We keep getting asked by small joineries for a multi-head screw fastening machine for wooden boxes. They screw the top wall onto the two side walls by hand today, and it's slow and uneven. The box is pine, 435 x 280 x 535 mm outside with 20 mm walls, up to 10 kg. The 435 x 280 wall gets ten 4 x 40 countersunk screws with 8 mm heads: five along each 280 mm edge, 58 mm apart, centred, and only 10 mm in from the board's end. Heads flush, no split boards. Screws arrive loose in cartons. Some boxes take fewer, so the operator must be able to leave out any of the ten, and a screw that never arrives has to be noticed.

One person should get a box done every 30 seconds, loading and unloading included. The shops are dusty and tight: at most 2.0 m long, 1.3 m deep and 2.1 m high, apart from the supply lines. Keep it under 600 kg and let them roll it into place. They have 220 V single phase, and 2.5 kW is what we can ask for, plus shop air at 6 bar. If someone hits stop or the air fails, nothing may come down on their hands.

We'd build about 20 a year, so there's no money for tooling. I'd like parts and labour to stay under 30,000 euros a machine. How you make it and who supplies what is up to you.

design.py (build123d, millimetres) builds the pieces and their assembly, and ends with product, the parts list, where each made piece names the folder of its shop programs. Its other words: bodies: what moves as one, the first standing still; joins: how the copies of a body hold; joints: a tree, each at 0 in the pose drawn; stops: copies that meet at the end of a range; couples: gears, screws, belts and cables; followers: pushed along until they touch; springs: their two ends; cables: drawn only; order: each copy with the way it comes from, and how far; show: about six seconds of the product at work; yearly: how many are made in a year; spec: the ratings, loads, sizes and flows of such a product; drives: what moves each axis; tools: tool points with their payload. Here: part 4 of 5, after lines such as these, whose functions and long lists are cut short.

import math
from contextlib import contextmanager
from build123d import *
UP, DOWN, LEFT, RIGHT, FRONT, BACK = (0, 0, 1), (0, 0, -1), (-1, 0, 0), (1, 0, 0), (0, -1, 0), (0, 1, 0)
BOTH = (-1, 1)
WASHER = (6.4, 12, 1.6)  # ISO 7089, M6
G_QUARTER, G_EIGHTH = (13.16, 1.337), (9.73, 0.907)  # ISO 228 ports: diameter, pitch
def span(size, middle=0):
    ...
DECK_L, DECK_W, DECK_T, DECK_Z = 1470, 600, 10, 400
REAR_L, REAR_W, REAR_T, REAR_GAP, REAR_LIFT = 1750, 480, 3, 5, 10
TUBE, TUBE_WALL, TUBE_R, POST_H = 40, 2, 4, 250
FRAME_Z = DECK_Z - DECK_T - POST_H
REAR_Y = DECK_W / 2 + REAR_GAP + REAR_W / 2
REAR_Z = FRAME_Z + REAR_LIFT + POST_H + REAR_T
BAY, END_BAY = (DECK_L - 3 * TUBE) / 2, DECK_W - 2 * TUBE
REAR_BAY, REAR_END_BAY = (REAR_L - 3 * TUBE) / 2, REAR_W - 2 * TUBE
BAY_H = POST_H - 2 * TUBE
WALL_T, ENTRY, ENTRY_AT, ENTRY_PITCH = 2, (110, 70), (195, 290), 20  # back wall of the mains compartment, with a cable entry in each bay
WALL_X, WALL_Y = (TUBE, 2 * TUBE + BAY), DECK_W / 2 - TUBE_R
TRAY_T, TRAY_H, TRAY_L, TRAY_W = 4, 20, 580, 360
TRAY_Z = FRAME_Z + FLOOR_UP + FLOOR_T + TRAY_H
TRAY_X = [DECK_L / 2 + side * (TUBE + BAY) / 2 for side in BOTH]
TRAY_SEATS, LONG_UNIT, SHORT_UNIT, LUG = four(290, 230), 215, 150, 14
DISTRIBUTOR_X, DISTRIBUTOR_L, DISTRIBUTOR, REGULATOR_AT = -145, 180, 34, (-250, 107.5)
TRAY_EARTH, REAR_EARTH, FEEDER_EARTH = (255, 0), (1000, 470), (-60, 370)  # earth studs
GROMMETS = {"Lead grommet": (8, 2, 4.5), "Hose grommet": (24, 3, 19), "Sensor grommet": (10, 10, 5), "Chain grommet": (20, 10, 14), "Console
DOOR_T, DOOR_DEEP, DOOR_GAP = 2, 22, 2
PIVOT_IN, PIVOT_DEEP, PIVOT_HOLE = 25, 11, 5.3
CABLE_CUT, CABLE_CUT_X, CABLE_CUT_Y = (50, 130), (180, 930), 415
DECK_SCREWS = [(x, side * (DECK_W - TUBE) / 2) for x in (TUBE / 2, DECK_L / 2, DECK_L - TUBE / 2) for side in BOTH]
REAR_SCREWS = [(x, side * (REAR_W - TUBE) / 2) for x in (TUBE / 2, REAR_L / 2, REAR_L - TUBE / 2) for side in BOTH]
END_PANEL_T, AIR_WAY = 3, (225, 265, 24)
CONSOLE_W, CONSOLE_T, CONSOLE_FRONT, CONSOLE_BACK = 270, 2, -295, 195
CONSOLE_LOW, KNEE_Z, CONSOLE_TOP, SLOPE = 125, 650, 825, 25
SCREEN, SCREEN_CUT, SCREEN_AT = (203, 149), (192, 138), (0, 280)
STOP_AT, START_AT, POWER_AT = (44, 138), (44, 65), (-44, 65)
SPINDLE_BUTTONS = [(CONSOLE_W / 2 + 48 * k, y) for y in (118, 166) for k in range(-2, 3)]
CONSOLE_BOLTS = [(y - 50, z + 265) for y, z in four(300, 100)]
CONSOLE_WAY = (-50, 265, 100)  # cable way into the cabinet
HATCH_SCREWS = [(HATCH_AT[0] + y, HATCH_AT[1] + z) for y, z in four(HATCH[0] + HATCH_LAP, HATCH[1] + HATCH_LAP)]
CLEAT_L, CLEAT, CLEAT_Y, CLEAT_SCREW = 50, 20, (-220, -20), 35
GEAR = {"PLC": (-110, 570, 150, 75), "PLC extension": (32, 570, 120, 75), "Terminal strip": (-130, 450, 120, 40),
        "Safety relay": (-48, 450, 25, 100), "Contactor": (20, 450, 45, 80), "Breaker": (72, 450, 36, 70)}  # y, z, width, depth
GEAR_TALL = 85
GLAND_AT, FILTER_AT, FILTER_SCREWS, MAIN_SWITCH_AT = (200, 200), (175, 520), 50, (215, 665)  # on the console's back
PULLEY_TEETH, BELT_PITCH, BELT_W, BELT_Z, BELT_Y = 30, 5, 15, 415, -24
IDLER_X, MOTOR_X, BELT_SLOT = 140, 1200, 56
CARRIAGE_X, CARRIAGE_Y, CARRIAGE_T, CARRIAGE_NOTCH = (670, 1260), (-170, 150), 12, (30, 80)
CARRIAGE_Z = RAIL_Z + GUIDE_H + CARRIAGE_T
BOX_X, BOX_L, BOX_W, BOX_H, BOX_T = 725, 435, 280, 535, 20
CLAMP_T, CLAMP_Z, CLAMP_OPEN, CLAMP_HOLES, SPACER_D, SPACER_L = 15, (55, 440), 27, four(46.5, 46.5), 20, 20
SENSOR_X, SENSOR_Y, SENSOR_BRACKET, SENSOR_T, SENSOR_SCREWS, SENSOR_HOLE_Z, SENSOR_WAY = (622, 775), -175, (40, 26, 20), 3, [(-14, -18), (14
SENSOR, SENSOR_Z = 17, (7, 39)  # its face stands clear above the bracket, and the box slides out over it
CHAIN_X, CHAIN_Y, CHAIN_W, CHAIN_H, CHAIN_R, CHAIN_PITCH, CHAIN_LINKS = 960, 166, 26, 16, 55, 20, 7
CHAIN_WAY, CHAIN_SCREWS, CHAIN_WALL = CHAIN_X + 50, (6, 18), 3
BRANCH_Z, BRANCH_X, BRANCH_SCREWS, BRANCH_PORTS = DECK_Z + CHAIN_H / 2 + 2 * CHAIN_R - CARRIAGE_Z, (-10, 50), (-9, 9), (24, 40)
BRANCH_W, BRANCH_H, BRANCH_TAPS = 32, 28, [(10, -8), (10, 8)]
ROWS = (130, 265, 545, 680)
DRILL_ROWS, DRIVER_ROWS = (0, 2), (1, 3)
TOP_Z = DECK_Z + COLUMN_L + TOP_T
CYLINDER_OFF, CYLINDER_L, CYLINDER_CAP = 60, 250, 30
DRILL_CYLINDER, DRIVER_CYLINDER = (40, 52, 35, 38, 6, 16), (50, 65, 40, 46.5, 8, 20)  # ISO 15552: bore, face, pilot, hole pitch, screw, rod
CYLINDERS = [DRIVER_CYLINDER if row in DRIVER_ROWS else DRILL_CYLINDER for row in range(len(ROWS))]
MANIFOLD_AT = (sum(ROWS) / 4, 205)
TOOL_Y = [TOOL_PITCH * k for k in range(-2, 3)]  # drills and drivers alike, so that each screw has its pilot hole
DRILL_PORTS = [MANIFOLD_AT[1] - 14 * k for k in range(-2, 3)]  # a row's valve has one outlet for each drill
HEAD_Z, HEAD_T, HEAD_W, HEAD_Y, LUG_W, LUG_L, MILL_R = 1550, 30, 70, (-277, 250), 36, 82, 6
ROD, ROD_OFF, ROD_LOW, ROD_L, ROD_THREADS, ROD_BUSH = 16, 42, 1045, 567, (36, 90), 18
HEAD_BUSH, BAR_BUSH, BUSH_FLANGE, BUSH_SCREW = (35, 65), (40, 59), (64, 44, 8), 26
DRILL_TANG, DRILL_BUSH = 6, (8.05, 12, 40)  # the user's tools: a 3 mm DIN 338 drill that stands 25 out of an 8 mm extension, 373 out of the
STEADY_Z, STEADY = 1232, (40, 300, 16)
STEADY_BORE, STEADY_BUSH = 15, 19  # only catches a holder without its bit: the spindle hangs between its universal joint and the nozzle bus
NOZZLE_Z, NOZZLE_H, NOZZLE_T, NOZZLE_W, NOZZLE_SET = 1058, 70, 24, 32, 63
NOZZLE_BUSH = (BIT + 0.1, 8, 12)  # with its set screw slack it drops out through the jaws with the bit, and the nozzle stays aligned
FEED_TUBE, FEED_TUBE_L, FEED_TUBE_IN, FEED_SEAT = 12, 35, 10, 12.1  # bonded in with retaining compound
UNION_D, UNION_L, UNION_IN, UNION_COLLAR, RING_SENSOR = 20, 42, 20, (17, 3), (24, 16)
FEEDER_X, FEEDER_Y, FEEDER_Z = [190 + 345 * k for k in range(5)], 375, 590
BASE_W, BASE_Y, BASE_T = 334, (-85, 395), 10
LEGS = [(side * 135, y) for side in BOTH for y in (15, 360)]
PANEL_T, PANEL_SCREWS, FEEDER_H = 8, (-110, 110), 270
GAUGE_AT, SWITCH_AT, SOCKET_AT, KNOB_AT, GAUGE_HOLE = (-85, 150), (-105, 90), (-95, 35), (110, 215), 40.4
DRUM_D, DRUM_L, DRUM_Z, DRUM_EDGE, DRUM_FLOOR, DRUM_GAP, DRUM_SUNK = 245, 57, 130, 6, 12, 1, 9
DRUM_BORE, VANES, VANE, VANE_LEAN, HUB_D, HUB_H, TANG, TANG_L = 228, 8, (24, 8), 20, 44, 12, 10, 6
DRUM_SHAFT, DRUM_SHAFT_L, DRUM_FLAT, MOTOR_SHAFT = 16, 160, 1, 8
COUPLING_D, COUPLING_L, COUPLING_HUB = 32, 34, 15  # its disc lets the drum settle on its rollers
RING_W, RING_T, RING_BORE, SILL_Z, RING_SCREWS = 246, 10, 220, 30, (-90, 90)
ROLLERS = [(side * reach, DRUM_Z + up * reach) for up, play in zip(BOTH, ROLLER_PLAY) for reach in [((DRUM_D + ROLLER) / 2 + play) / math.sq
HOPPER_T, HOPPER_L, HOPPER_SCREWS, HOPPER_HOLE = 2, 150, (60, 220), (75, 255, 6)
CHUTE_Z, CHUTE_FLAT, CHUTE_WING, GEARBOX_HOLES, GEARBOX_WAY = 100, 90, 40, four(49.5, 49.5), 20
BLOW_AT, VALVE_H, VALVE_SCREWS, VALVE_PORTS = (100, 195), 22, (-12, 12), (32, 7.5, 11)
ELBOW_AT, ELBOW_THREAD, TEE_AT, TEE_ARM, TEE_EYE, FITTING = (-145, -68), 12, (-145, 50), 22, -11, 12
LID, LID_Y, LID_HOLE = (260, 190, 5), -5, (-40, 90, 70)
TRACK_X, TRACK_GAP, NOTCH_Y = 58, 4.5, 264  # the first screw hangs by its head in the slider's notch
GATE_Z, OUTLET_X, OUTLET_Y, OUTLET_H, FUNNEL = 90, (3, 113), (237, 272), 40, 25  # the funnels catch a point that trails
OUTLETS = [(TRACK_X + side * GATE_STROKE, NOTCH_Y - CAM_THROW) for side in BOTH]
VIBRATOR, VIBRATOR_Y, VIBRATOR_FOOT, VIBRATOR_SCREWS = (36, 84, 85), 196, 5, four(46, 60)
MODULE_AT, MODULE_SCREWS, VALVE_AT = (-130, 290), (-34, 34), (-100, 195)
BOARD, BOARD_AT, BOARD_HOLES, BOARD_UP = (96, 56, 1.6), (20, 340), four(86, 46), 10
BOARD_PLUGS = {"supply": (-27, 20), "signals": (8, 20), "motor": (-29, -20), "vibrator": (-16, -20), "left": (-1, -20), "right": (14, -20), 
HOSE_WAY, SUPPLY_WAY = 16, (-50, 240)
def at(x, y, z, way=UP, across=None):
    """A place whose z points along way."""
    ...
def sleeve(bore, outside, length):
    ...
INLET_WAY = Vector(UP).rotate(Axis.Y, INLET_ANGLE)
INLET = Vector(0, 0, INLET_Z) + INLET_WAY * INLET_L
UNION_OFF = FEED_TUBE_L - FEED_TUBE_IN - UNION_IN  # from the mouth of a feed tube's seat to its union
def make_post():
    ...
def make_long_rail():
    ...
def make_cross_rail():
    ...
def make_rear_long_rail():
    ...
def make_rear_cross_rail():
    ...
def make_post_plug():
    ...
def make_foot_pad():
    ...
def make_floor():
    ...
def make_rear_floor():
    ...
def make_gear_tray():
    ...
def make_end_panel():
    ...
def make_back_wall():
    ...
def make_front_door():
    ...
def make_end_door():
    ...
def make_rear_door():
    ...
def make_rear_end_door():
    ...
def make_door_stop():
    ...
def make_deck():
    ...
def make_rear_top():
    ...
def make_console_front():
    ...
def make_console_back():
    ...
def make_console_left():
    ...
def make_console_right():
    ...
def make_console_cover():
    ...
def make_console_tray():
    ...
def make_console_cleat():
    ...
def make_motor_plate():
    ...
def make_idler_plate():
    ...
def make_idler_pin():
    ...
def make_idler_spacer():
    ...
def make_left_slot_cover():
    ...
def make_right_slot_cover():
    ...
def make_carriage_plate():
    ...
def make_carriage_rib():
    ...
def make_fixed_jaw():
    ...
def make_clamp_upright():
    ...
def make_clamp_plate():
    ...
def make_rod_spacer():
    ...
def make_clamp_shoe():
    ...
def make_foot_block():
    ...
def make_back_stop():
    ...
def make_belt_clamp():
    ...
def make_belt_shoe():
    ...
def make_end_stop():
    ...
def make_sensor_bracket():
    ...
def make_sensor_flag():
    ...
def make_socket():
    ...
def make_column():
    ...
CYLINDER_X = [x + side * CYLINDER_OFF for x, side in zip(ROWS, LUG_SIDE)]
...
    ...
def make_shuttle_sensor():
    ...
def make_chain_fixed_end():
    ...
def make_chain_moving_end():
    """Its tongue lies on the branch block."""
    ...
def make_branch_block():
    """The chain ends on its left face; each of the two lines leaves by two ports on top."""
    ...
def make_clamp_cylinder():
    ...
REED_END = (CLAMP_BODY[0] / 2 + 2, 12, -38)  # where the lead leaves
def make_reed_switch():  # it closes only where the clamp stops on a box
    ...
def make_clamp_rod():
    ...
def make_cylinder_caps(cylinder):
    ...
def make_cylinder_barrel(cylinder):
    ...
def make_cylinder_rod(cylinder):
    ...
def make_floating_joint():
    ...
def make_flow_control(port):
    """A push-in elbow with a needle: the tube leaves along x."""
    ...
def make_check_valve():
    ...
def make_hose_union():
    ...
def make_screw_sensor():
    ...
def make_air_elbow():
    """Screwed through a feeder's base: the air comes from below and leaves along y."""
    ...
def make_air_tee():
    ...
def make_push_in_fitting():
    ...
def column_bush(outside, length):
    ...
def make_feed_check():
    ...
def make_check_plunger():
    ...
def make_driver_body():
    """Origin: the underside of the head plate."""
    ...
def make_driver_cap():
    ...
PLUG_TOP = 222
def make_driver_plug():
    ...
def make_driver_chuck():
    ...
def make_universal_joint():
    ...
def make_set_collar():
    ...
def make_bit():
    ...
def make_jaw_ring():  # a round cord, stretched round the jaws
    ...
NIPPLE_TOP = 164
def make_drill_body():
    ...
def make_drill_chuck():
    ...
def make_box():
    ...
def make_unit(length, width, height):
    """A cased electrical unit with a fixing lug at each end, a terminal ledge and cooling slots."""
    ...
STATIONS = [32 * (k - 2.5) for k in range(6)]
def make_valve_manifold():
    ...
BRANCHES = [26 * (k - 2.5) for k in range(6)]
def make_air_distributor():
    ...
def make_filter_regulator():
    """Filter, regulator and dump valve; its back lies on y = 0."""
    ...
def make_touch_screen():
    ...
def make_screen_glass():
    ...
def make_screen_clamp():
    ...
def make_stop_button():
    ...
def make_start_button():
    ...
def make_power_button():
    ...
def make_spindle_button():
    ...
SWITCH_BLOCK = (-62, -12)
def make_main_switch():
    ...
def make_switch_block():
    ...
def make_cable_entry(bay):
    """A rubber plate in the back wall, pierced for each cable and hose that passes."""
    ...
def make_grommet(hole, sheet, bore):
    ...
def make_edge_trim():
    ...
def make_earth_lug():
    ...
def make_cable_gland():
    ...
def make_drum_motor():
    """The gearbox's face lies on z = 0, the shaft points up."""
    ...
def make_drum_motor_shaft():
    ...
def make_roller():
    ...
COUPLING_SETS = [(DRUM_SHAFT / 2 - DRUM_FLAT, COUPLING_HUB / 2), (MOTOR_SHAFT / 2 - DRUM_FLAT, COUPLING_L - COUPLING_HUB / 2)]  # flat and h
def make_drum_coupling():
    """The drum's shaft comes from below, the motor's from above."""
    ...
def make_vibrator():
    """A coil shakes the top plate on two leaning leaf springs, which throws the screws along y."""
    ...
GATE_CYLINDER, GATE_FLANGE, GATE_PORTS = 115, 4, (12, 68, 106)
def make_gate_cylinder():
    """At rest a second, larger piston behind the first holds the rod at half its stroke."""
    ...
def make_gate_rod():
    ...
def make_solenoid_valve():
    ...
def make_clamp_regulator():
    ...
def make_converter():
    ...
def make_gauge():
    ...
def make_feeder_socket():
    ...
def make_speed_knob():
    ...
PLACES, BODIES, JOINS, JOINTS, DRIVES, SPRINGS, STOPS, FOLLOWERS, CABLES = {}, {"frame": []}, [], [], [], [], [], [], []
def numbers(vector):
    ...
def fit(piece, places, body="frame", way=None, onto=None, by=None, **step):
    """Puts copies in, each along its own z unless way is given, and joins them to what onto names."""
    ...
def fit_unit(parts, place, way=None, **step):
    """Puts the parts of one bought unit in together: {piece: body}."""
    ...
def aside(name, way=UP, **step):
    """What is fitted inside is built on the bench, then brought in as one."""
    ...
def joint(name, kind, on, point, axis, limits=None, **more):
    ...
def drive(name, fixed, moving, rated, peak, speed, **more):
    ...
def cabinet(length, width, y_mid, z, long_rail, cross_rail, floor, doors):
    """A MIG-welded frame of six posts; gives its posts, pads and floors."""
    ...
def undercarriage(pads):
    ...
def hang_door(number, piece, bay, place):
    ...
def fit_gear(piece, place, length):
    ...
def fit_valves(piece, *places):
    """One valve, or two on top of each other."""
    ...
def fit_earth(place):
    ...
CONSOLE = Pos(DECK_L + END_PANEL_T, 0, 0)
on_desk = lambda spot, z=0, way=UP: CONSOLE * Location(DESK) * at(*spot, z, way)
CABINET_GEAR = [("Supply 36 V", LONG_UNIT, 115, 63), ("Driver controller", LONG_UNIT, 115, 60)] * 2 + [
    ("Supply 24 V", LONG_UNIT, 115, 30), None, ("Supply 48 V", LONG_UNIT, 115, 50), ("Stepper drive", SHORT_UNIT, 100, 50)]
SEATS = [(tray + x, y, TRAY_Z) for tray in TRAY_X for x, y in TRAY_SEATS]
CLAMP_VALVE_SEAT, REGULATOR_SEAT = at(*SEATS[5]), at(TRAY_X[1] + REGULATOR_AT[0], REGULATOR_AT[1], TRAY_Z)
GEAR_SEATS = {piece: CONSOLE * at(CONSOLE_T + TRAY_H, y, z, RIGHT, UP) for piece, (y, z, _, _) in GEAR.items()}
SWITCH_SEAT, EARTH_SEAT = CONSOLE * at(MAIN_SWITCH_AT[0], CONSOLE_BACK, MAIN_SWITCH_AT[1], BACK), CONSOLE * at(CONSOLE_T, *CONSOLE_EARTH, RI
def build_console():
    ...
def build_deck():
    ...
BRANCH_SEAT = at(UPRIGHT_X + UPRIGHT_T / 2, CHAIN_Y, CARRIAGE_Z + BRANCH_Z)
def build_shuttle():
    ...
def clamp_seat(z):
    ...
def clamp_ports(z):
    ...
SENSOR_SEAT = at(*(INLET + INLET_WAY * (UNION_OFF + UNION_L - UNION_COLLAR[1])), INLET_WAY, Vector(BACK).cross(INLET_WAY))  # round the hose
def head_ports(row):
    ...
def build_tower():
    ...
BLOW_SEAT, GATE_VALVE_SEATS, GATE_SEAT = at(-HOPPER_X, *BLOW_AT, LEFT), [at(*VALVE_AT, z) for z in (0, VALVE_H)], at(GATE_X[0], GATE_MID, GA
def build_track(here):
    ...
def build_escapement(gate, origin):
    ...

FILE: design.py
def build_feeder(number, origin):
    drum = f"drum {number}"
    here = lambda *place, **more: origin * at(*place, **more)
    fit("Feeder base", origin)
    fit("Ring plate", origin)
    fit("Screw M5x20", [here(x, RING_T / 2, -BASE_T, DOWN) for x in RING_SCREWS])
    for x, y in LEGS:
        fit("Nut M8", here(x, y, -BASE_T, DOWN))
        JOINS.append([fit_unit({"Leg base": "frame", "Feeder leg": "frame"}, here(x, y, REAR_Z - FEEDER_Z), DOWN)[0], "Rear top-1", "rests"])
    with aside(f"hopper {number}"):
        hopper = fit("Hopper", origin)
        fit("Chute", here(0, RING_T, SILL_Z) * Rot(math.degrees(CHUTE_SLOPE), 0, 0), way=UP, onto=hopper, by="weld")  # TIG
    fit("Screw M4x10", [here(side * HOPPER_X, RING_T / 2, z, (side, 0, 0)) for side in BOTH for z in HOPPER_SCREWS])
    build_track(here)
    motor = fit_unit({"Drum motor": "frame", "Drum motor shaft": drum}, here(0, HOPPER_L, DRUM_Z, FRONT, UP), BACK)
    fit("Screw M4x10", [here(x, HOPPER_L - HOPPER_T, DRUM_Z + z, FRONT) for x, z in GEARBOX_HOLES])
    face = -DRUM_GAP - DRUM_L
    tang = face + DRUM_FLOOR + HUB_H - TANG_L
    coupling = here(0, tang + DRUM_SHAFT_L - COUPLING_HUB, DRUM_Z, BACK, UP)
    fit("Drum coupling", coupling, drum, FRONT)
    fit("Drum shaft", here(0, tang, DRUM_Z, BACK, LEFT), drum, FRONT)
    fit("Set screw M5x6", [coupling * at(flat + 6, 0, z, RIGHT) for flat, z in COUPLING_SETS], drum, travel=15)
    fit("Roller", [here(x, 0, z, FRONT) for x, z in ROLLERS])
    fit("Drum", here(0, face, DRUM_Z, BACK, LEFT), drum, FRONT)
    fit("Washer M6", here(0, face + DRUM_SUNK, DRUM_Z, FRONT), drum)
    fit("Screw M6x20", here(0, face + DRUM_SUNK - WASHER[2], DRUM_Z, FRONT), drum)
    fit_valves("Blow valve", origin * BLOW_SEAT)
    fit_valves("Solenoid valve", *[origin * seat for seat in GATE_VALVE_SEATS])  # one for each outlet; spare ports are plugged
    fit("Lock nut M4", [origin * BLOW_SEAT * at(x, 0, -HOPPER_T, DOWN) for x in VALVE_SCREWS], travel=10)
    fit("Air elbow", here(*ELBOW_AT, 0))
    fit("Air tee", here(*TEE_AT, 0))
    fit("Screw M4x10", here(TEE_AT[0] + TEE_EYE, TEE_AT[1], 3))
    fit("Converter", here(*MODULE_AT, 0))
    fit("Screw M4x10", [here(MODULE_AT[0], MODULE_AT[1] + y, 2) for y in MODULE_SCREWS])
    build_escapement(f"escapement {number}", origin)
    fit_earth(here(*FEEDER_EARTH, 0, across=FRONT))
    fit("Board post", [here(BOARD_AT[0] + x, BOARD_AT[1] + y, 0) for x, y in BOARD_HOLES])
    fit("Feeder board", here(*BOARD_AT, BOARD_UP))
    fit("Screw M3x8", [here(BOARD_AT[0] + x, BOARD_AT[1] + y, BOARD_UP + BOARD[2]) for x, y in BOARD_HOLES])
    with aside(f"feeder panel {number}", BACK):
        fit("Feeder panel", here(0, BASE_Y[1], 0))
        for piece, (x, z), nut in (("Gauge", GAUGE_AT, "Gauge nut"), ("Power button", SWITCH_AT, "Panel nut M16"), ("Feeder socket", SOCKET_AT, "Panel nut M16"), ("Speed knob", KNOB_AT, "Panel nut M16")):
            fit(piece, here(x, BASE_Y[1] + PANEL_T, z, BACK))
            fit(nut, here(x, BASE_Y[1], z, FRONT))
    fit("Screw M5x20", [here(x, BASE_Y[1] + PANEL_T, -BASE_T / 2, BACK) for x in PANEL_SCREWS])
    fit("Lid", here(0, 0, FEEDER_H))
    fit("Screw M4x12", [here(x, RING_T / 2, FEEDER_H + LID[2]) for x in RING_SCREWS])
    joint(drum, "hinge", "frame", here(0, 0, DRUM_Z).position, FRONT)
    drive(drum, *motor, 2.5, 5, 90)


DOOR_Z = FRAME_Z + POST_H / 2

MAIN_DOORS = [(1, "Front door", BAY, at(TUBE, -DECK_W / 2, DOOR_Z, FRONT, RIGHT)),
              (2, "Front door", BAY, at(DECK_L - TUBE, -DECK_W / 2, DOOR_Z, FRONT, LEFT)),
              (3, "End door", END_BAY, at(0, -END_BAY / 2, DOOR_Z, LEFT, BACK))]
REAR_DOORS = [(4, "Rear end door", REAR_END_BAY, at(0, REAR_Y + REAR_END_BAY / 2, DOOR_Z + REAR_LIFT, LEFT, FRONT)),
              (5, "Rear end door", REAR_END_BAY, at(REAR_L, REAR_Y + REAR_END_BAY / 2, DOOR_Z + REAR_LIFT, RIGHT, FRONT)),
              (6, "Rear door", REAR_BAY, at(TUBE, REAR_Y + REAR_W / 2, DOOR_Z + REAR_LIFT, BACK, RIGHT)),
              (7, "Rear door", REAR_BAY, at(REAR_L - TUBE, REAR_Y + REAR_W / 2, DOOR_Z + REAR_LIFT, BACK, LEFT))]


def build_machine():
    posts, pads, floors = cabinet(DECK_L, DECK_W, 0, FRAME_Z, "Long rail", "Cross rail", "Floor", MAIN_DOORS)
    for x, floor in zip(TRAY_X, floors):
        fit("Gear tray", at(x, 0, TRAY_Z - TRAY_H), onto=floor, by="weld")
    fit("End panel", CONSOLE, way=RIGHT, onto=list(posts.values())[-2:], by="weld")
    for hand, x in zip(("Left", "Right"), WALL_X):
        fit("Back wall", at(x, WALL_Y, 0), way=BACK, onto=[posts[post, (DECK_W - TUBE) / 2] for post in (x - TUBE / 2, x + BAY + TUBE / 2)], by="weld")
        fit(f"{hand} cable entry", at(x + ENTRY_AT[0], WALL_Y, ENTRY_AT[1], BACK))
    undercarriage(pads)
    for entry in MAIN_DOORS:
        hang_door(*entry)
    for seat, unit in zip(SEATS, CABINET_GEAR):
        if unit:
            fit_gear(unit[0], at(*seat), unit[1])
    fit_valves("Solenoid valve", CLAMP_VALVE_SEAT)  # its second inlet is plugged
    fit_valves("Clamp regulator", REGULATOR_SEAT)
    fit_gear("Air distributor", at(TRAY_X[1] + DISTRIBUTOR_X, 0, TRAY_Z), DISTRIBUTOR_L)
    fit("Hose grommet", CONSOLE * at(0, *AIR_WAY[:2], RIGHT))
    for x in TRAY_X:
        fit_earth(at(x + TRAY_EARTH[0], TRAY_EARTH[1], TRAY_Z))
    with aside("console", RIGHT):
        build_console()
    fit("Screw M8x16", [CONSOLE * at(CONSOLE_T, y, z, RIGHT) for y, z in CONSOLE_BOLTS], travel=20)
    fit("Nut M8", [at(DECK_L, y, z, LEFT) for y, z in CONSOLE_BOLTS], travel=50)
    fit("Console grommet", CONSOLE * at(CONSOLE_T, *CONSOLE_WAY[:2], RIGHT), travel=20)
    with aside("deck", path=[[0, 0, BAY_H], [-TUBE, 0, 0], [0, 0, POST_H]]):
        build_deck()
    fit("Screw M8x20", [at(x, y, DECK_Z) for x, y in DECK_SCREWS])
    fit("Console cleat", [CONSOLE * at(0, y, DECK_Z) for y in CLEAT_Y])
    fit("Screw M6x20", [CONSOLE * at(-CLEAT_SCREW, y, DECK_Z + CLEAT - 8) for y in CLEAT_Y])
    fit("Screw M6x16", [CONSOLE * at(CONSOLE_T, y, DECK_Z + CLEAT / 2, RIGHT) for y in CLEAT_Y], travel=20)
    fit("Console cover", CONSOLE * Pos(CONSOLE_W, 0, 0), way=RIGHT)
    fit("Screw M4x8", [CONSOLE * at(CONSOLE_W + CONSOLE_T, y, z, RIGHT) for y, z in HATCH_SCREWS])
    build_shuttle()
    build_tower()
    with aside("rear cabinet", BACK):
        undercarriage(cabinet(REAR_L, REAR_W, REAR_Y, FRAME_Z + REAR_LIFT, "Rear long rail", "Rear cross rail", "Rear floor", REAR_DOORS)[1])
        for entry in REAR_DOORS:
            hang_door(*entry)
        fit("Rear top", at(0, REAR_Y, REAR_Z))
        fit("Screw M8x12", [at(x, REAR_Y + y, REAR_Z) for x, y in REAR_SCREWS])
        fit("Hose grommet", [at(x + SUPPLY_WAY[0], FEEDER_Y + SUPPLY_WAY[1], REAR_Z) for x in FEEDER_X])
        fit("Edge trim", [at(x, CABLE_CUT_Y, REAR_Z) for x in CABLE_CUT_X])
        fit_earth(at(*REAR_EARTH, REAR_Z, across=LEFT))
    for k, x in enumerate(FEEDER_X):
        with aside(f"feeder {k + 1}"):
            build_feeder(k + 1, at(x, FEEDER_Y, FEEDER_Z))
    fit("Box", at(BOX_X, 0, CARRIAGE_Z), "shuttle", onto="Carriage plate-1", by="rests", way=FRONT, travel=450)


build_machine()


# Cables and hoses

BLACK, GREY, RED, AIR, CLEAR_HOSE = "black rubber", "grey rubber", "#b3261e rubber", "#dfe3dc plastic", "#d5d8d2 plastic"
EARTH = "green and yellow rubber"
DROP_Y, HOSE_Y, LOOM_Z = 260, 277, 310  # where cables and hoses go down behind the tower, and their height in the cabinets


def route(*corners, radius=30, body="frame"):
    """Points along straight runs with rounded corners."""
    points = [Vector(corner) for corner in corners]
    points = [p for p, before in zip(points, [None] + points) if before is None or (p - before).length > 0.01]
    ways = [(b - a).normalized() for a, b in zip(points, points[1:])]
    room = [(b - a).length * (0.49 if 0 < k < len(ways) - 1 else 0.95) for k, (a, b) in enumerate(zip(points, points[1:]))]
    through = [(body, points[0], ways[0])]
    for k, (before, after) in enumerate(zip(ways, ways[1:])):
        cut = min(radius * math.tan(math.radians(before.get_angle(after)) / 2), room[k], room[k + 1])
        if cut > 0.5:
            through += [(body, points[k + 1] - before * cut, before), (body, points[k + 1] + after * cut, after)]
    return through + [(body, points[-1], ways[-1])]


def cable(d, finish, *through):
    CABLES.append({"d": d, "finish": finish, "through": [[body, numbers(point), numbers(Vector(way).normalized())] for body, point, way in through]})


def wire(d, finish, *corners, origin=(0, 0, 0)):
    cable(d, finish, *route(*[Vector(origin) + Vector(corner) for corner in corners], radius=5 * d))


def terminal(seat, length, height, across, rise):
    """The last two corners of a lead onto a unit's terminal ledge."""
    return [(seat * Pos(length / 2 - 7, across, z)).position for z in (rise, 0.6 * height)]


def in_cabinet(k, across, z=LOOM_Z):
    _, length, _, height = CABINET_GEAR[k]
    return terminal(at(*SEATS[k]), length, height, across, z - TRAY_Z)


def in_console(piece, across, rise=130):
    return terminal(GEAR_SEATS[piece], GEAR_TALL, GEAR[piece][3], across, rise)


def at_port(seat, end, side, out=20):
    """The last two corners of a hose into a valve: end -1 is the inlet, +1 the outlet."""
    x, y, z = VALVE_PORTS
    return [(seat * Pos(end * reach, side * y, z)).position for reach in (x + out, x)]


WAYS = {use: ("Terminal strip", 8 * (k - 7)) for k, use in enumerate(["safety relay", "PLC", "24 V", "signals", 0, 1, 2, 3, 4, "48 V", "spare", "switch", "frame", "cord", "console"])}
MAIN_HOSE, MAIN_PORTS = 16, [Vector(x, 0, TRAY_Z + 20) for x in span(DISTRIBUTOR_L, TRAY_X[1] + DISTRIBUTOR_X)]  # ten drills take about 2750 l a minute
LANES = [(CONSOLE_WAY[0] + 12 * u, CONSOLE_WAY[1] + 12 * v) for v in (2, -1, 0, 1) for u in range(-3, 4)]
PIERCED = [{}, {}]


def through_wall(bay, column, row, d):
    """Two corners, behind and before a hole of a cable entry; rows count downward."""
    PIERCED[bay][column, row] = d
    return [Vector(WALL_X[bay] + ENTRY_AT[0] + column * ENTRY_PITCH, WALL_Y + reach, ENTRY_AT[1] - row * ENTRY_PITCH) for reach in span(-10 * d)]


def to_console(x, y, piece, across):
    """Corners from a point in the loom, along the cabinet's front and through the console's side, to a terminal."""
    lane_y, lane_z = LANES.pop()
    front_y = lane_y - 100
    above, end = in_console(piece, across, 140 + 3 * len(LANES))
    return [(x, y, LOOM_Z), (x, front_y, LOOM_Z), (MOTOR_X + 80, front_y, LOOM_Z), (DECK_L - 70, lane_y, lane_z), (above.X, lane_y, lane_z), (above.X, above.Y, above.Z - 90), above, end]


def lay_tower_cables():
    top = TOP_Z + 60
    for bay, (row, cut_x, controller) in enumerate(zip(DRIVER_ROWS, CABLE_CUT_X, (1, 3))):
        x, head = ROWS[row], f"head {row + 1}"
        for k, y in enumerate(TOOL_Y):
            dx, plug = (-16, 16, -8, 8, 0)[k], HEAD_Z + PLUG_TOP
            (above, end), (behind, before) = in_cabinet(controller, 1.75 * dx), through_wall(bay, dx // 8, -1, 7)
            cable(7, BLACK, (head, (x, y, plug), UP), (head, (x + dx, y + 42, plug + 38), BACK), (head, (x + dx, 230, plug + 18), (0, 1, -0.6)), ("frame", (x + dx, DROP_Y + 35, 1500), DOWN),
                  *route((x + dx, DROP_Y, 1000), (x + dx, DROP_Y, 620), (x + dx, DROP_Y, 545), (cut_x + dx, CABLE_CUT_Y - 10, 490), (cut_x + dx, CABLE_CUT_Y - 10, LOOM_Z),
                         behind, before, (before.X, above.Y, LOOM_Z), above, end, radius=40))
            sensor, junction = at(x, y, NOZZLE_Z) * SENSOR_SEAT * Pos(RING_SENSOR[0] / 2 + 6, 0, RING_SENSOR[1] / 2), MANIFOLD_AT[0] - 20 + 100 * bay + 4 * k
            lane = sensor.position.X + 35 - 4 * k
            cable(3, BLACK, *route(sensor.position, sensor.position + sensor.x_axis.direction * (lane - sensor.position.X), (lane, 200, sensor.position.Z), radius=15, body=f"bar {row + 1}"),
                  *route((lane, HOSE_Y, 1330), (lane, HOSE_Y, TOP_Z - 60), (junction, HOSE_Y, TOP_Z + 12), (junction, MANIFOLD_AT[1] + 30, TOP_Z + 12), radius=20))
    for row, station in zip(DRILL_ROWS, (0, 4)):
        x, head, valve = ROWS[row], f"head {row + 1}", MANIFOLD_AT[0] + STATIONS[station]
        for k, y in enumerate(TOOL_Y):
            port = Vector(valve, DRILL_PORTS[k], top)
            apex = Vector((x + valve) / 2, 120 + 4 * k, 1875 - 8 * k)  # the arch is the slack for the head's stroke
            cable(6, AIR, (head, (x, y, HEAD_Z + NIPPLE_TOP), UP), (head, (x, y + 35 - 7 * k, 1770 - 2 * k), (0, 1, 0.3 + k * k / 4)), ("frame", apex, (valve - x, 50, 0)), ("frame", port, DOWN))
    for row, station in enumerate((1, 2, 3, 5)):
        x, valve, face = CYLINDER_X[row], MANIFOLD_AT[0] + STATIONS[station], CYLINDERS[row][1] / 2
        lower, upper = [((place * Pos(22, 0, 14)).position, place.x_axis.direction) for place in head_ports(row)]
        port = Vector(valve, MANIFOLD_AT[1] - 15, top)
        cable(6, AIR, ("frame", *lower), ("frame", ((x + valve) / 2, face + 89, 1870), (valve - x, 150, 0)), ("frame", port, DOWN))
        cable(6, AIR, ("frame", *upper), ("frame", upper[0] + upper[1] * 40 + Vector(0, 60, 0), BACK), ("frame", port + Vector(0, 30, 0), DOWN))
        side = math.copysign(1, x - MANIFOLD_AT[0])
        for dx, z in ((-2, CYLINDER_CAP + 30), (2, CYLINDER_L - CYLINDER_CAP - 25)):
            lane, level = x + 5 * dx, TOP_Z + 12
            ends = [(lane, 180, level + dx), (MANIFOLD_AT[0] + side * LONG_UNIT / 2, 180, level + dx)] if abs(x - MANIFOLD_AT[0]) > LONG_UNIT / 2 else [(lane, MANIFOLD_AT[1] - 30, level)]
            wire(3, BLACK, (x + dx, face + 3, TOP_Z + z), (lane, face + 49, TOP_Z + z), (lane, face + 49, level), *ends)
    hose, lead = through_wall(0, -2, 0, MAIN_HOSE), through_wall(0, -1, 0, 11)
    for d, finish, dx, rest in ((MAIN_HOSE, AIR, -8, [*hose, (hose[1].X, 0, hose[1].Z), (520, 0, hose[1].Z), MAIN_PORTS[0] - Vector(120, 0, 0), MAIN_PORTS[0]]),
                                (11, GREY, 8, [*lead, *to_console(lead[1].X, 0, "PLC extension", -45)])):
        start = Vector(MANIFOLD_AT[0] - 70 + 3 * dx, MANIFOLD_AT[1] + 30, TOP_Z + 12)
        cut_x, cut_y = CABLE_CUT_X[0] + dx, CABLE_CUT_Y + 50
        wire(d, finish, start, start + Vector(0, 65, 0), (cut_x + 20, DROP_Y + 10, 1560), (cut_x + 20, DROP_Y + 10, 530), (cut_x, cut_y, 490), (cut_x, cut_y, rest[0].Z), *rest)


def branch(k, z=LOOM_Z):
    x = TRAY_X[1] + DISTRIBUTOR_X + BRANCHES[k]
    return [(x, 0, z), (x, 0, TRAY_Z + DISTRIBUTOR + 12)]


def lay_feed_hoses():
    outlets = [(feeder + x, FEEDER_Y + y) for feeder in FEEDER_X for x, y in OUTLETS]
    for (x, y), (row, k) in zip(outlets, [(row, k) for row in DRIVER_ROWS for k in range(len(TOOL_Y))]):
        bar, nozzle, lane = f"bar {row + 1}", Vector(ROWS[row], TOOL_Y[-1 - k], NOZZLE_Z), ROWS[row] + 62 + 13 * k
        inlet = nozzle + INLET + INLET_WAY * (UNION_OFF + UNION_L)
        back = x - min(400, 0.6 * (x - lane))  # the far feeders' hoses make an arch and a bight
        arch = [("frame", ((x + back) / 2, HOSE_Y + 50, 960 + 10 * k), LEFT), ("frame", (back, HOSE_Y, 780), DOWN), ("frame", ((back + lane) / 2, HOSE_Y - 28, 600 - 14 * k), LEFT),
                ("frame", (lane, HOSE_Y - 14, 760), UP)] if x - lane > 400 else []
        cable(FEED_TUBE, CLEAR_HOSE, *route((x, y, FEEDER_Z + GATE_Z - UNION_OFF - UNION_L), (x, y, 470), (x, HOSE_Y, 470), (x, HOSE_Y, 780), radius=100), *arch,
              ("frame", (lane, HOSE_Y + 15, 1090), UP), (bar, (lane + 20, nozzle.Y + 90, 1290), FRONT), *[(bar, inlet + INLET_WAY * out, -INLET_WAY) for out in (30, 0)])


def lay_shuttle_cables():
    valve, (before, inlet) = CLAMP_VALVE_SEAT.position, at_port(REGULATOR_SEAT, -1, 0, 30)
    wire(6, AIR, *branch(0, LOOM_Z - 30)[::-1], (before.X, before.Y, LOOM_Z - 30), before, inlet)
    wire(6, AIR, at_port(REGULATOR_SEAT, 1, 0)[1], at_port(CLAMP_VALVE_SEAT, -1, -1)[1])
    wire(4, GREY, valve + Vector(0, 30, VALVE_H), *to_console(valve.X, valve.Y + 30, "PLC extension", -33))
    low, high, bight, run = DECK_Z + CHAIN_H / 2, CARRIAGE_Z + BRANCH_Z, CARRIAGE_X[0] + 70, CHAIN_LINKS * CHAIN_PITCH
    moving = BRANCH_SEAT.position.X + BRANCH_X[0]
    into_chain = lambda x, y, lane, z: [(x, y, LOOM_Z), (x, y, low + 25), (CHAIN_X + 10, lane, z), (CHAIN_X - run, lane, z)]
    round_bight = lambda y: [("shuttle", (bight, y, low), LEFT), ("shuttle", (bight - CHAIN_R, y, low + CHAIN_R), UP), ("shuttle", (bight, y, high), RIGHT)]
    reed, lead = (clamp_seat(CLAMP_Z[0]) * Pos(*REED_END)).position, moving - 15
    cable(3, BLACK, *route(*to_console(CHAIN_WAY + 5, CHAIN_Y, "PLC", -71)[::-1], *into_chain(CHAIN_WAY + 5, CHAIN_Y, CHAIN_Y, low + 2), radius=15), *round_bight(CHAIN_Y),
          *route((moving - run, CHAIN_Y, high), (lead, CHAIN_Y, high), (lead, CHAIN_Y, high + 60), (reed.X + 25, CHAIN_Y, high + 60), reed + Vector(25, 0, 45), reed + Vector(25, 0, 0), reed, radius=15, body="shuttle"))
    for k, side in enumerate(BOTH):
        y, (out, outlet) = CHAIN_Y + side * (CHAIN_W - CHAIN_H) / 2, at_port(CLAMP_VALVE_SEAT, 1, side, 30)
        cable(6, BLACK, *route(outlet, out, *into_chain(CHAIN_WAY, CHAIN_Y + 3.5 * side, y, low), radius=20))
        cable(CHAIN_H, BLACK, ("frame", (CHAIN_X - run, y, low), LEFT), *round_bight(y), ("shuttle", (moving - run, y, high), RIGHT))
        cable(6, BLACK, *route((moving - run, y, high), (moving, y, high), body="shuttle"))
        for z, x, rise in zip(CLAMP_Z, BRANCH_PORTS, (50, 100)):
            start, elbow = (BRANCH_SEAT * Pos(x, side * BRANCH_W / 4, 24)).position, clamp_ports(z)[k]
            cable(6, BLACK, *route(start, start + Vector(0, 0, rise), *[(elbow * Pos(reach, 0, 14)).position for reach in (95, 22)], body="shuttle"))
    for x, across in zip(SENSOR_X, (-66, -56)):
        y = SENSOR_Y - SENSOR_T - SENSOR
        wire(4, BLACK, (x, y, DECK_Z + 34), (x, SENSOR_WAY, DECK_Z + 34), (x, SENSOR_WAY, LOOM_Z + 15), *to_console(x + 120, 0, "PLC", across)[1:])
    for d, across, x, z, r in ((7, -25, MOTOR_X + 12, 240, 30), (5, 0, MOTOR_X, 221, 25)):  # windings and encoder
        above, end = in_cabinet(7, across, 290)
        wire(d, BLACK, (x, BELT_Y + r, z), (x, 52, z), (x, 52, above.Z), above, end)
    above, end = in_cabinet(7, 35)
    wire(5, GREY, end, above, (MOTOR_X - 90, above.Y, LOOM_Z), *to_console(MOTOR_X - 90, above.Y, "PLC", -46))


def lay_cabinet_wiring():
    for d, source, load in ((10, 0, 1), (10, 2, 3), (6, 6, 7)):
        wire(d, RED, *in_cabinet(source, 40, LOOM_Z + 15)[::-1], *in_cabinet(load, -44, LOOM_Z + 15))
    for k, piece, across, unit_across in ((0, "Contactor", -16, 15), (2, "Contactor", -8, 15), (6, "Contactor", 0, 15), (4, "Breaker", -10, 15), (4, *WAYS["24 V"], 40),
                                          (1, "PLC extension", -21, 46), (3, "PLC extension", -9, 46), (6, *WAYS["48 V"], -10)):
        above, end = in_cabinet(k, unit_across)
        rest = to_console(above.X, above.Y, piece, across)
        wire(6, GREY, end, *(rest if above.X < MOTOR_X else rest[:1] + rest[3:]))
    gland, (above, end) = (CONSOLE * Pos(GLAND_AT[0], CONSOLE_BACK, GLAND_AT[1])).position, in_console(*WAYS["cord"], GLAND_AT[0] - CONSOLE_T - TRAY_H)
    wire(9, BLACK, (DECK_L + 20, -520, 5), (DECK_L - 5, -345, 5), (DECK_L - 15, -325, DECK_Z + 28), (DECK_L - 15, 270, DECK_Z + 28), (DECK_L + 90, 270, DECK_Z + 28), (DECK_L + 90, 270, gland.Z),
         gland + Vector(0, 75, 0), (gland.X, above.Y, gland.Z), above, end)  # mains cord
    for dx, way in ((-10, WAYS["switch"]), (10, ("Breaker", 10))):
        wire(6, RED, *[(SWITCH_SEAT * Pos(dx, 0, SWITCH_BLOCK[0] - out)).position for out in (0, 45)], *in_console(*way, 150))
    for a, b in ((("Breaker", 0), ("Contactor", 16)), (("Safety relay", 6), ("Contactor", -20)), (WAYS["safety relay"], ("Safety relay", -5)),
                 (WAYS["PLC"], ("PLC", -36)), (("PLC", 66), ("PLC extension", 51)), (("PLC", 60), ("Safety relay", -10)), (("PLC extension", 10), WAYS["signals"])):
        wire(4, RED, *in_console(*a, 122)[::-1], *in_console(*b, 122))
    for spot, depth, piece, across in ((SCREEN_AT, 30, "PLC", -26), (STOP_AT, 47, "Safety relay", 0), (START_AT, 42, "PLC", -18), (POWER_AT, 35, "PLC", -10)):
        wire(4, GREY, on_desk(spot, -depth).position, on_desk(spot, -depth - 30).position, *in_console(piece, across, 135))
    for k, (x, y) in enumerate(SPINDLE_BUTTONS):
        start = (CONSOLE * Pos(x, y, CONSOLE_TOP - 32)).position
        wire(3, GREY, start, start - Vector(0, 0, 70), *in_console("PLC", 6 * k, 110))
    stud = (EARTH_SEAT * Pos(18, 0, 2.6)).position
    bonds = [Vector(x + TRAY_EARTH[0] + 18, TRAY_EARTH[1], TRAY_Z + 2.6) for x in TRAY_X]
    wire(3, EARTH, stud, stud + Vector(0, 0, -25), stud + Vector(130, 0, -25), *in_console(*WAYS["console"], 110))
    wire(3, EARTH, bonds[1], bonds[1] + Vector(20, 0, 0), *to_console(0, 0, *WAYS["frame"])[3:])
    lug, (behind, before) = Vector(REAR_EARTH[0] - 18, REAR_EARTH[1], REAR_Z + 2.6), through_wall(1, -1, 0, 3)
    wire(3, EARTH, lug, (behind.X, lug.Y, lug.Z), (behind.X, lug.Y, behind.Z), before, (before.X, 225, before.Z), bonds[1] + Vector(20, 225, 80), bonds[1] + Vector(20, 40, 0), bonds[1] + Vector(20, 0, 0), bonds[1])
    for k in (0, 2, 4, 6):  # the supplies' cases
        bond = bonds[k // 4]
        wire(3, EARTH, bond, bond + Vector(16, 0, 0), bond + Vector(16, -40, 70), *in_cabinet(k, 0, 265))
    unit = (CONSOLE * Pos(FILTER_AT[0], CONSOLE_BACK + 30, FILTER_AT[1])).position
    wire(4, GREY, unit + Vector(-35, 0, 55), unit + Vector(-35, 0, 80), unit + Vector(-35, -70, 80), *in_console("Safety relay", 10, 150))  # dump valve
    wire(MAIN_HOSE, AIR, (2150, 230, MAIN_HOSE / 2), (1920, 230, MAIN_HOSE / 2), unit + Vector(150, 0, 0), unit + Vector(55, 0, 0))  # shop air
    wire(MAIN_HOSE, AIR, unit - Vector(55, 0, 0), (DECK_L + 65, unit.Y, unit.Z), (DECK_L + 65, *AIR_WAY[:2]), (DECK_L - 65, *AIR_WAY[:2]), (DECK_L - 65, 30, AIR_WAY[1]),
         (MOTOR_X - 45, 30, AIR_WAY[1]), MAIN_PORTS[1] + Vector(50, 0, 0), MAIN_PORTS[1])


def lay_feeder_cables(k):
    origin = Vector(FEEDER_X[k], FEEDER_Y, FEEDER_Z)
    inside = lambda d, finish, *corners: wire(d, finish, *corners, origin=origin)
    pair = lambda *corners: [wire(2, finish, *corners, origin=origin + Vector(dx, 0, 0)) for finish, dx in ((RED, -1.25), (BLACK, 1.25))]
    plug = lambda use, z: [(BOARD_AT[0] + BOARD_PLUGS[use][0], BOARD_AT[1] + BOARD_PLUGS[use][1], level) for level in (z, BOARD_UP + BOARD[2])]
    back, (way_x, way_y), blow_x = BASE_Y[1] + PANEL_T, SUPPLY_WAY, -HOPPER_X - VALVE_H / 2
    (socket_x, socket_z), (switch_x, switch_z), (knob_x, knob_z) = SOCKET_AT, SWITCH_AT, KNOB_AT
    bay, column = ((0, 1), (0, 2), (1, 0), (1, 1), (1, 2))[k]
    lead, hose = through_wall(bay, column, 0, 7), through_wall(bay, column, 1, 6)
    wire(7, BLACK, *[origin + Vector(p) for p in ((socket_x, back + 36, socket_z), (socket_x, back + 75, socket_z), (socket_x, back + 75, -70), (way_x + 5, way_y, -70), (way_x + 5, way_y, lead[0].Z - FEEDER_Z))],
         lead[0] + Vector(0, 190, 0), lead[1], *to_console(lead[1].X, 200, *WAYS[k]))
    wire(6, AIR, *branch(k + 1, LOOM_Z - 15)[::-1], hose[1] - Vector(0, 40, 0), hose[0] + Vector(0, 190, 0),
         *[origin + Vector(p) for p in ((way_x - 5, way_y, hose[0].Z - FEEDER_Z), (way_x - 5, way_y, -65), (*ELBOW_AT, -65), (*ELBOW_AT, -BASE_T - 6))])
    pair((socket_x - 3, back - 30, socket_z), (socket_x - 3, 345, socket_z), (switch_x + 3, 345, switch_z), (switch_x + 3, back - 35, switch_z))
    pair((switch_x - 3, back - 35, switch_z), (switch_x - 3, 340, switch_z), (MODULE_AT[0], MODULE_AT[1] + 20, switch_z), (MODULE_AT[0], MODULE_AT[1] + 20, 48))
    pair((MODULE_AT[0], MODULE_AT[1] - 20, 48), (MODULE_AT[0], MODULE_AT[1] - 20, 70), *plug("supply", 70))
    inside(4, GREY, (socket_x + 3, back - 30, socket_z), (socket_x + 3, 340, socket_z), *plug("signals", 50))
    pair((knob_x - 3, back - 45, knob_z), (knob_x - 3, 320, knob_z), *plug("motor", 70))
    pair((knob_x + 3, back - 45, knob_z), (knob_x + 3, 300, knob_z), (0, HOPPER_L + 65, knob_z), (0, HOPPER_L + 65, DRUM_Z + 27))
    inside(3, EARTH, (socket_x, back - 30, socket_z - 4), (socket_x, 325, socket_z - 4), (FEEDER_EARTH[0], 325, 2.6), (FEEDER_EARTH[0], FEEDER_EARTH[1] - 18, 2.6))
    inside(4, BLACK, (TRACK_X - 16, VIBRATOR_Y, 40), (0, VIBRATOR_Y, 40), *plug("vibrator", 40))
    for use, seat in zip(("left", "right"), GATE_VALVE_SEATS):
        coil = (seat * Pos(0, 45, VALVE_H / 2)).position
        inside(4, BLACK, coil, coil + Vector(0, 22, 0), *plug(use, coil.Z + 35))
    inside(4, BLACK, (blow_x, BLOW_AT[0], BLOW_AT[1] - 45), (blow_x, BLOW_AT[0], 85), (blow_x, 200, 85), (-30, 295, 60), *plug("blow", 60))
    tee, (lower, upper) = Vector(*TEE_AT, FITTING), GATE_VALVE_SEATS
    inside(6, AIR, (ELBOW_AT[0], ELBOW_AT[1] + TEE_ARM, FITTING), tee - Vector(0, TEE_ARM, 0))
    inside(6, AIR, tee + Vector(0, 0, TEE_ARM), tee + Vector(0, 0, 70), *at_port(BLOW_SEAT, -1, 1, 35))
    inside(6, AIR, tee + Vector(0, TEE_ARM, 0), tee + Vector(0, 60, 0), *at_port(lower, -1, -1, 30))
    inside(4, AIR, *at_port(lower, -1, 1, 16)[::-1], *at_port(upper, -1, -1, 16))
    inside(4, AIR, *at_port(BLOW_SEAT, -1, -1)[::-1], (blow_x - 16, 48, 240), (blow_x - 16, 250, 240), (GAUGE_AT[0], 320, GAUGE_AT[1]), (GAUGE_AT[0], back - 45, GAUGE_AT[1]))
    for side, jet in zip(BOTH, JETS):
        out, outlet = at_port(BLOW_SEAT, 1, -side, 183)
        inside(4, AIR, outlet, out, (jet.X, out.Y, out.Z), (jet.X, out.Y, jet.Z), (jet.X, OUTLET_Y[1] + 16, jet.Z))
    for port, seat, side, z in zip(GATE_PORTS, (upper, upper, lower), (-1, 1, 1), (70, 76, 82)):  # the upper valve sends the slider right, the lower one vents the second piston and lets it go left
        (out, outlet), end = at_port(seat, 1, side, 22 + 10 * (seat is lower)), (GATE_SEAT * Pos(0, -28, -port)).position
        inside(4, AIR, outlet, out, (out.X, out.Y, z), (end.X, end.Y, z), end)


def lay_cables():
    lay_tower_cables()
    lay_feed_hoses()
    lay_shuttle_cables()
    lay_cabinet_wiring()
    for k in range(len(FEEDER_X)):
        lay_feeder_cables(k)


lay_cables()


def placed(piece, shape):
    return [place * shape for place in PLACES[piece]]


if __name__ == "__main__":
    assembly = Compound(children=[
        *placed("Post", make_post()),  # Post
        *placed("Cross rail", make_cross_rail()),  # Cross rail
        *placed("Long rail", make_long_rail()),  # Long rail
        *placed("Floor", make_floor()),  # Floor
        *placed("Post plug", make_post_plug()),  # Post plug
        *placed("Door stop", make_door_stop()),  # Door stop
        *placed("Foot pad", make_foot_pad()),  # Foot pad
        *placed("Gear tray", make_gear_tray()),  # Gear tray
        *placed("End panel", make_end_panel()),  # End panel
        *placed("Back wall", make_back_wall()),  # Back wall
        *placed("Front door", make_front_door()),  # Front door
        *placed("End door", make_end_door()),  # End door
        *placed("Console left", make_console_left()),  # Console left
        *placed("Console tray", make_console_tray()),  # Console tray
        *placed("Console back", make_console_back()),  # Console back
        *placed("Console front", make_console_front()),  # Console front
        *placed("Console right", make_console_right()),  # Console right
        *placed("Deck", make_deck()),  # Deck
        *placed("Left slot cover", make_left_slot_cover()),  # Left slot cover
        *placed("Right slot cover", make_right_slot_cover()),  # Right slot cover
        *placed("Motor plate", make_motor_plate()),  # Motor plate
        *placed("Idler pin", make_idler_pin()),  # Idler pin
        *placed("Idler spacer", make_idler_spacer()),  # Idler spacer
        *placed("Idler plate", make_idler_plate()),  # Idler plate
        *placed("Console cleat", make_console_cleat()),  # Console cleat
        *placed("Console cover", make_console_cover()),  # Console cover
        *placed("Belt clamp", make_belt_clamp()),  # Belt clamp
        *placed("Belt shoe", make_belt_shoe()),  # Belt shoe
        *placed("Carriage plate", make_carriage_plate()),  # Carriage plate
        *placed("Carriage rib", make_carriage_rib()),  # Carriage rib
        *placed("Sensor flag", make_sensor_flag()),  # Sensor flag
        *placed("End stop", make_end_stop()),  # End stop
        *placed("Sensor bracket", make_sensor_bracket()),  # Sensor bracket
        *placed("Foot block", make_foot_block()),  # Foot block
        *placed("Fixed jaw", make_fixed_jaw()),  # Fixed jaw

        *placed("Clamp upright", make_clamp_upright()),  # Clamp upright
        *placed("Rod spacer", make_rod_spacer()),  # Rod spacer
        *placed("Clamp shoe", make_clamp_shoe()),  # Clamp shoe
        *placed("Clamp plate", make_clamp_plate()),  # Clamp plate
        *placed("Back stop", make_back_stop()),  # Back stop
        *placed("Socket", make_socket()),  # Socket
        *placed("Column", make_column()),  # Column
        *placed("Stop collar", make_stop_collar()),  # Stop collar
        *placed("Buffer bracket", make_buffer_bracket()),  # Buffer bracket
        *placed("Drill guide", make_drill_guide()),  # Drill guide
        *placed("Front guide plate", make_front_guide_plate()),  # Front guide plate
        *placed("Rear guide plate", make_rear_guide_plate()),  # Rear guide plate
        *placed("Left drill head", make_left_drill_head()),  # Left drill head
        *placed("Clamp strip", make_clamp_strip()),  # Clamp strip
        *placed("Hanger rod", make_hanger_rod()),  # Hanger rod
        *placed("Nozzle bar", make_nozzle_bar()),  # Nozzle bar
        *placed("Front nozzle plate", make_front_nozzle_plate()),  # Front nozzle plate
        *placed("Rear nozzle plate", make_rear_nozzle_plate()),  # Rear nozzle plate
        *placed("Nozzle", make_nozzle()),  # Nozzle
        *placed("Feed tube", make_feed_tube()),  # Feed tube
        *placed("Jaw", make_jaw()),  # Jaw
        *placed("Spring seat", make_spring_seat()),  # Spring seat
        *placed("Return spring", make_return_spring()),  # Return spring
        *placed("Left driver head", make_left_driver_head()),  # Left driver head
        *placed("Drive shaft", make_drive_shaft()),  # Drive shaft
        *placed("Float spring", make_float_spring()),  # Float spring
        *placed("Bit holder", make_bit_holder()),  # Bit holder
        *placed("Spindle guide", make_spindle_guide()),  # Spindle guide
        *placed("Apron", make_apron()),  # Apron
        *placed("Right drill head", make_right_drill_head()),  # Right drill head
        *placed("Right driver head", make_right_driver_head()),  # Right driver head
        *placed("Top plate", make_top_plate()),  # Top plate
        *placed("Rear cross rail", make_rear_cross_rail()),  # Rear cross rail
        *placed("Rear long rail", make_rear_long_rail()),  # Rear long rail
        *placed("Rear floor", make_rear_floor()),  # Rear floor
        *placed("Rear end door", make_rear_end_door()),  # Rear end door
        *placed("Rear door", make_rear_door()),  # Rear door
        *placed("Rear top", make_rear_top()),  # Rear top
        *placed("Feeder base", make_feeder_base()),  # Feeder base
        *placed("Ring plate", make_ring_plate()),  # Ring plate
        *placed("Hopper", make_hopper()),  # Hopper
        *placed("Chute", make_chute()),  # Chute
        *placed("Drum shaft", make_drum_shaft()),  # Drum shaft
        *placed("Track stand", make_track_stand()),  # Track stand
        *placed("Track blade", make_track_blade()),  # Track blade
        *placed("Wiper", make_wiper()),  # Wiper
        *placed("Drum", make_drum()),  # Drum
        *placed("Outlet block", make_outlet_block()),  # Outlet block
        *placed("Escapement block", make_escapement_block()),  # Escapement block
        *placed("Slider", make_slider()),  # Slider
        *placed("Escapement cover", make_escapement_cover()),  # Escapement cover
        *placed("Feeder board", make_feeder_board()),  # Feeder board
        *placed("Feeder panel", make_feeder_panel()),  # Feeder panel
        *placed("Lid", make_lid()),  # Lid
        *placed("Castor fork", make_castor_fork()),  # Castor fork
        *placed("Castor wheel", make_castor_wheel()),  # Castor wheel
        *placed("Levelling foot", make_levelling_foot()),  # Levelling foot
        *placed("Foot sole", make_foot_sole()),  # Foot sole
        *placed("Clinch nut M5", make_clinch_nut(5)),  # Clinch nut M5
        *placed("Lock case", make_lock_case()),  # Lock case
        *placed("Lock clamp", make_lock_clamp()),  # Lock clamp
        *placed("Pivot washer", sleeve(PIVOT_HOLE, 12, DOOR_GAP)),  # Pivot washer
        *placed("Lock cam", make_lock_cam()),  # Lock cam
        *placed("Supply 36 V", make_unit(*CABINET_GEAR[0][1:])),  # Supply 36 V
        *placed("Driver controller", make_unit(*CABINET_GEAR[1][1:])),  # Driver controller
        *placed("Supply 24 V", make_unit(*CABINET_GEAR[4][1:])),  # Supply 24 V
        *placed("Supply 48 V", make_unit(*CABINET_GEAR[6][1:])),  # Supply 48 V
        *placed("Stepper drive", make_unit(*CABINET_GEAR[7][1:])),  # Stepper drive
        *placed("Solenoid valve", make_solenoid_valve()),  # Solenoid valve
        *placed("Clamp regulator", make_clamp_regulator()),  # Clamp regulator
        *placed("Air distributor", make_air_distributor()),  # Air distributor
        *placed("Hose grommet", make_grommet(*GROMMETS["Hose grommet"])),  # Hose grommet
        *placed("Left cable entry", make_cable_entry(0)),  # Left cable entry
        *placed("Right cable entry", make_cable_entry(1)),  # Right cable entry
        *placed("Earth lug", make_earth_lug()),  # Earth lug
        *placed("Clinch nut M4", make_clinch_nut(4)),  # Clinch nut M4
        *placed("Touch screen", make_touch_screen()),  # Touch screen
        *placed("Screen glass", make_screen_glass()),  # Screen glass
        *placed("Screen clamp", make_screen_clamp()),  # Screen clamp
        *placed("Stop button", make_stop_button()),  # Stop button
        *placed("Panel nut M22", make_nut(22, 27, 4)),  # Panel nut M22
        *placed("Start button", make_start_button()),  # Start button
        *placed("Power button", make_power_button()),  # Power button
        *placed("Panel nut M16", make_nut(16, 19, 4)),  # Panel nut M16
        *placed("Spindle button", make_spindle_button()),  # Spindle button
        *placed("Panel nut M19", make_nut(19, 22, 4)),  # Panel nut M19
        *placed("Cable gland", make_cable_gland()),  # Cable gland
        *placed("Main switch", make_main_switch()),  # Main switch
        *placed("Switch block", make_switch_block()),  # Switch block
        *placed("Filter regulator", make_filter_regulator()),  # Filter regulator
        *placed("Lead grommet", make_grommet(*GROMMETS["Lead grommet"])),  # Lead grommet
        *placed("PLC", make_unit(GEAR_TALL, *GEAR["PLC"][2:])),  # PLC
        *placed("PLC extension", make_unit(GEAR_TALL, *GEAR["PLC extension"][2:])),  # PLC extension
        *placed("Terminal strip", make_unit(GEAR_TALL, *GEAR["Terminal strip"][2:])),  # Terminal strip
        *placed("Safety relay", make_unit(GEAR_TALL, *GEAR["Safety relay"][2:])),  # Safety relay
        *placed("Contactor", make_unit(GEAR_TALL, *GEAR["Contactor"][2:])),  # Contactor
        *placed("Breaker", make_unit(GEAR_TALL, *GEAR["Breaker"][2:])),  # Breaker
        *placed("Console grommet", make_grommet(*GROMMETS["Console grommet"])),  # Console grommet
        *placed("Sensor grommet", make_grommet(*GROMMETS["Sensor grommet"])),  # Sensor grommet
        *placed("Chain grommet", make_grommet(*GROMMETS["Chain grommet"])),  # Chain grommet
        *placed("Shuttle motor", make_shuttle_motor()),  # Shuttle motor
        *placed("Motor shaft", make_motor_shaft()),  # Motor shaft
        *placed("Drive pulley", make_drive_pulley()),  # Drive pulley
        *placed("Idler pulley", make_idler_pulley()),  # Idler pulley
        *placed("Bearing outer ring", sleeve(14.3, 22, 6)),  # Bearing outer ring
        *placed("Bearing inner ring", sleeve(10, 13.8, 6)),  # Bearing inner ring
        *placed("Belt", make_belt()),  # Belt
        *placed("Shuttle rail", make_shuttle_rail()),  # Shuttle rail
        *placed("Runner", make_runner()),  # Runner
        *placed("Rubber buffer", make_rubber_buffer()),  # Rubber buffer
        *placed("Shuttle sensor", make_shuttle_sensor()),  # Shuttle sensor
        *placed("Clamp cylinder", make_clamp_cylinder()),  # Clamp cylinder
        *placed("Clamp rod", make_clamp_rod()),  # Clamp rod
        *placed("Small flow control", make_flow_control(G_EIGHTH[0])),  # Small flow control
        *placed("Branch block", make_branch_block()),  # Branch block
        *placed("Chain fixed end", make_chain_fixed_end()),  # Chain fixed end
        *placed("Chain moving end", make_chain_moving_end()),  # Chain moving end
        *placed("Reed switch", make_reed_switch()),  # Reed switch
        *placed("Clamp rail", make_clamp_rail()),  # Clamp rail
        *placed("Clamp runner", make_clamp_runner()),  # Clamp runner
        *placed("Feed check", make_feed_check()),  # Feed check
        *placed("Check plunger", make_check_plunger()),  # Check plunger
        *placed("Drill bush", sleeve(*DRILL_BUSH)),  # Drill bush
        *placed("Rod bush", sleeve(ROD + 0.05, ROD_BUSH, 15)),  # Rod bush
        *placed("Bar bush", column_bush(*BAR_BUSH)),  # Bar bush
        *placed("Plain bar bush", column_bush(*BAR_BUSH)),  # Plain bar bush
        *placed("Head bush", column_bush(*HEAD_BUSH)),  # Head bush
        *placed("Floating joint", make_floating_joint()),  # Floating joint
        *placed("Drill body", make_drill_body()),  # Drill body
        *placed("Drill chuck", make_drill_chuck()),  # Drill chuck
        *placed("Nozzle bush", sleeve(*NOZZLE_BUSH)),  # Nozzle bush
        *placed("Hose union", make_hose_union()),  # Hose union
        *placed("Screw sensor", make_screw_sensor()),  # Screw sensor
        *placed("Jaw ring", make_jaw_ring()),  # Jaw ring
        *placed("Driver body", make_driver_body()),  # Driver body
        *placed("Driver cap", make_driver_cap()),  # Driver cap
        *placed("Driver plug", make_driver_plug()),  # Driver plug
        *placed("Driver chuck", make_driver_chuck()),  # Driver chuck
        *placed("Set collar", make_set_collar()),  # Set collar
        *placed("Universal joint", make_universal_joint()),  # Universal joint
        *placed("Bit", make_bit()),  # Bit
        *placed("Spindle bush", sleeve(STEADY_BORE, STEADY_BUSH, STEADY[2])),  # Spindle bush
        *placed("Washer M6", sleeve(*WASHER)),  # Washer M6
        *placed("Cylinder caps", make_cylinder_caps(DRILL_CYLINDER)),  # Cylinder caps
        *placed("Cylinder barrel", make_cylinder_barrel(DRILL_CYLINDER)),  # Cylinder barrel
        *placed("Cylinder rod", make_cylinder_rod(DRILL_CYLINDER)),  # Cylinder rod
        *placed("Large cylinder caps", make_cylinder_caps(DRIVER_CYLINDER)),  # Large cylinder caps
        *placed("Large cylinder barrel", make_cylinder_barrel(DRIVER_CYLINDER)),  # Large cylinder barrel
        *placed("Large cylinder rod", make_cylinder_rod(DRIVER_CYLINDER)),  # Large cylinder rod
        *placed("Flow control", make_flow_control(G_QUARTER[0])),  # Flow control
        *placed("Check valve", make_check_valve()),  # Check valve
        *placed("Valve manifold", make_valve_manifold()),  # Valve manifold
        *placed("Edge trim", make_edge_trim()),  # Edge trim
        *placed("Leg base", make_leg_base()),  # Leg base
        *placed("Feeder leg", make_feeder_leg()),  # Feeder leg
        *placed("Drum motor", make_drum_motor()),  # Drum motor
        *placed("Drum motor shaft", make_drum_motor_shaft()),  # Drum motor shaft
        *placed("Drum coupling", make_drum_coupling()),  # Drum coupling
        *placed("Vibrator", make_vibrator()),  # Vibrator
        *placed("Roller", make_roller()),  # Roller
        *placed("Escapement post", make_standoff(5, 10, GATE_Z)),  # Escapement post
        *placed("Gate cylinder", make_gate_cylinder()),  # Gate cylinder
        *placed("Gate rod", make_gate_rod()),  # Gate rod
        *placed("Push in fitting", make_push_in_fitting()),  # Push in fitting
        *placed("Air elbow", make_air_elbow()),  # Air elbow
        *placed("Air tee", make_air_tee()),  # Air tee
        *placed("Blow valve", make_solenoid_valve()),  # Blow valve
        *placed("Converter", make_converter()),  # Converter
        *placed("Board post", make_standoff(3, 5.5, BOARD_UP)),  # Board post
        *placed("Gauge", make_gauge()),  # Gauge
        *placed("Gauge nut", make_nut(40, 46, 4)),  # Gauge nut
        *placed("Feeder socket", make_feeder_socket()),  # Feeder socket
        *placed("Speed knob", make_speed_knob()),  # Speed knob
        *placed("Box", make_box()),  # Box
        *placed("Lock nut M4", make_insert_nut()),  # Lock nut M4
        *placed("Lock nut M12", make_nut(12, 18, 6)),  # Lock nut M12
        *placed("Lock nut M16", make_nut(16, 24, 8)),  # Lock nut M16
        *placed("Nut M8", make_nut(8, 13, 6.8)),  # Nut M8
        *placed("Nut M10", make_nut(10, 16, 8.4)),  # Nut M10
        *placed("Nut M16", make_nut(16, 24, 14.8)),  # Nut M16
        *placed("Screw M3x8", make_screw(3, 8)),  # Screw M3x8
        *placed("Screw M3x10", make_screw(3, 10)),  # Screw M3x10
        *placed("Screw M3x12", make_screw(3, 12)),  # Screw M3x12
        *placed("Screw M3x20", make_screw(3, 20)),  # Screw M3x20
        *placed("Screw M3x25", make_screw(3, 25)),  # Screw M3x25
        *placed("Screw M4x6", make_screw(4, 6)),  # Screw M4x6
        *placed("Screw M4x8", make_screw(4, 8)),  # Screw M4x8
        *placed("Screw M4x10", make_screw(4, 10)),  # Screw M4x10
        *placed("Screw M4x12", make_screw(4, 12)),  # Screw M4x12
        *placed("Screw M4x16", make_screw(4, 16)),  # Screw M4x16
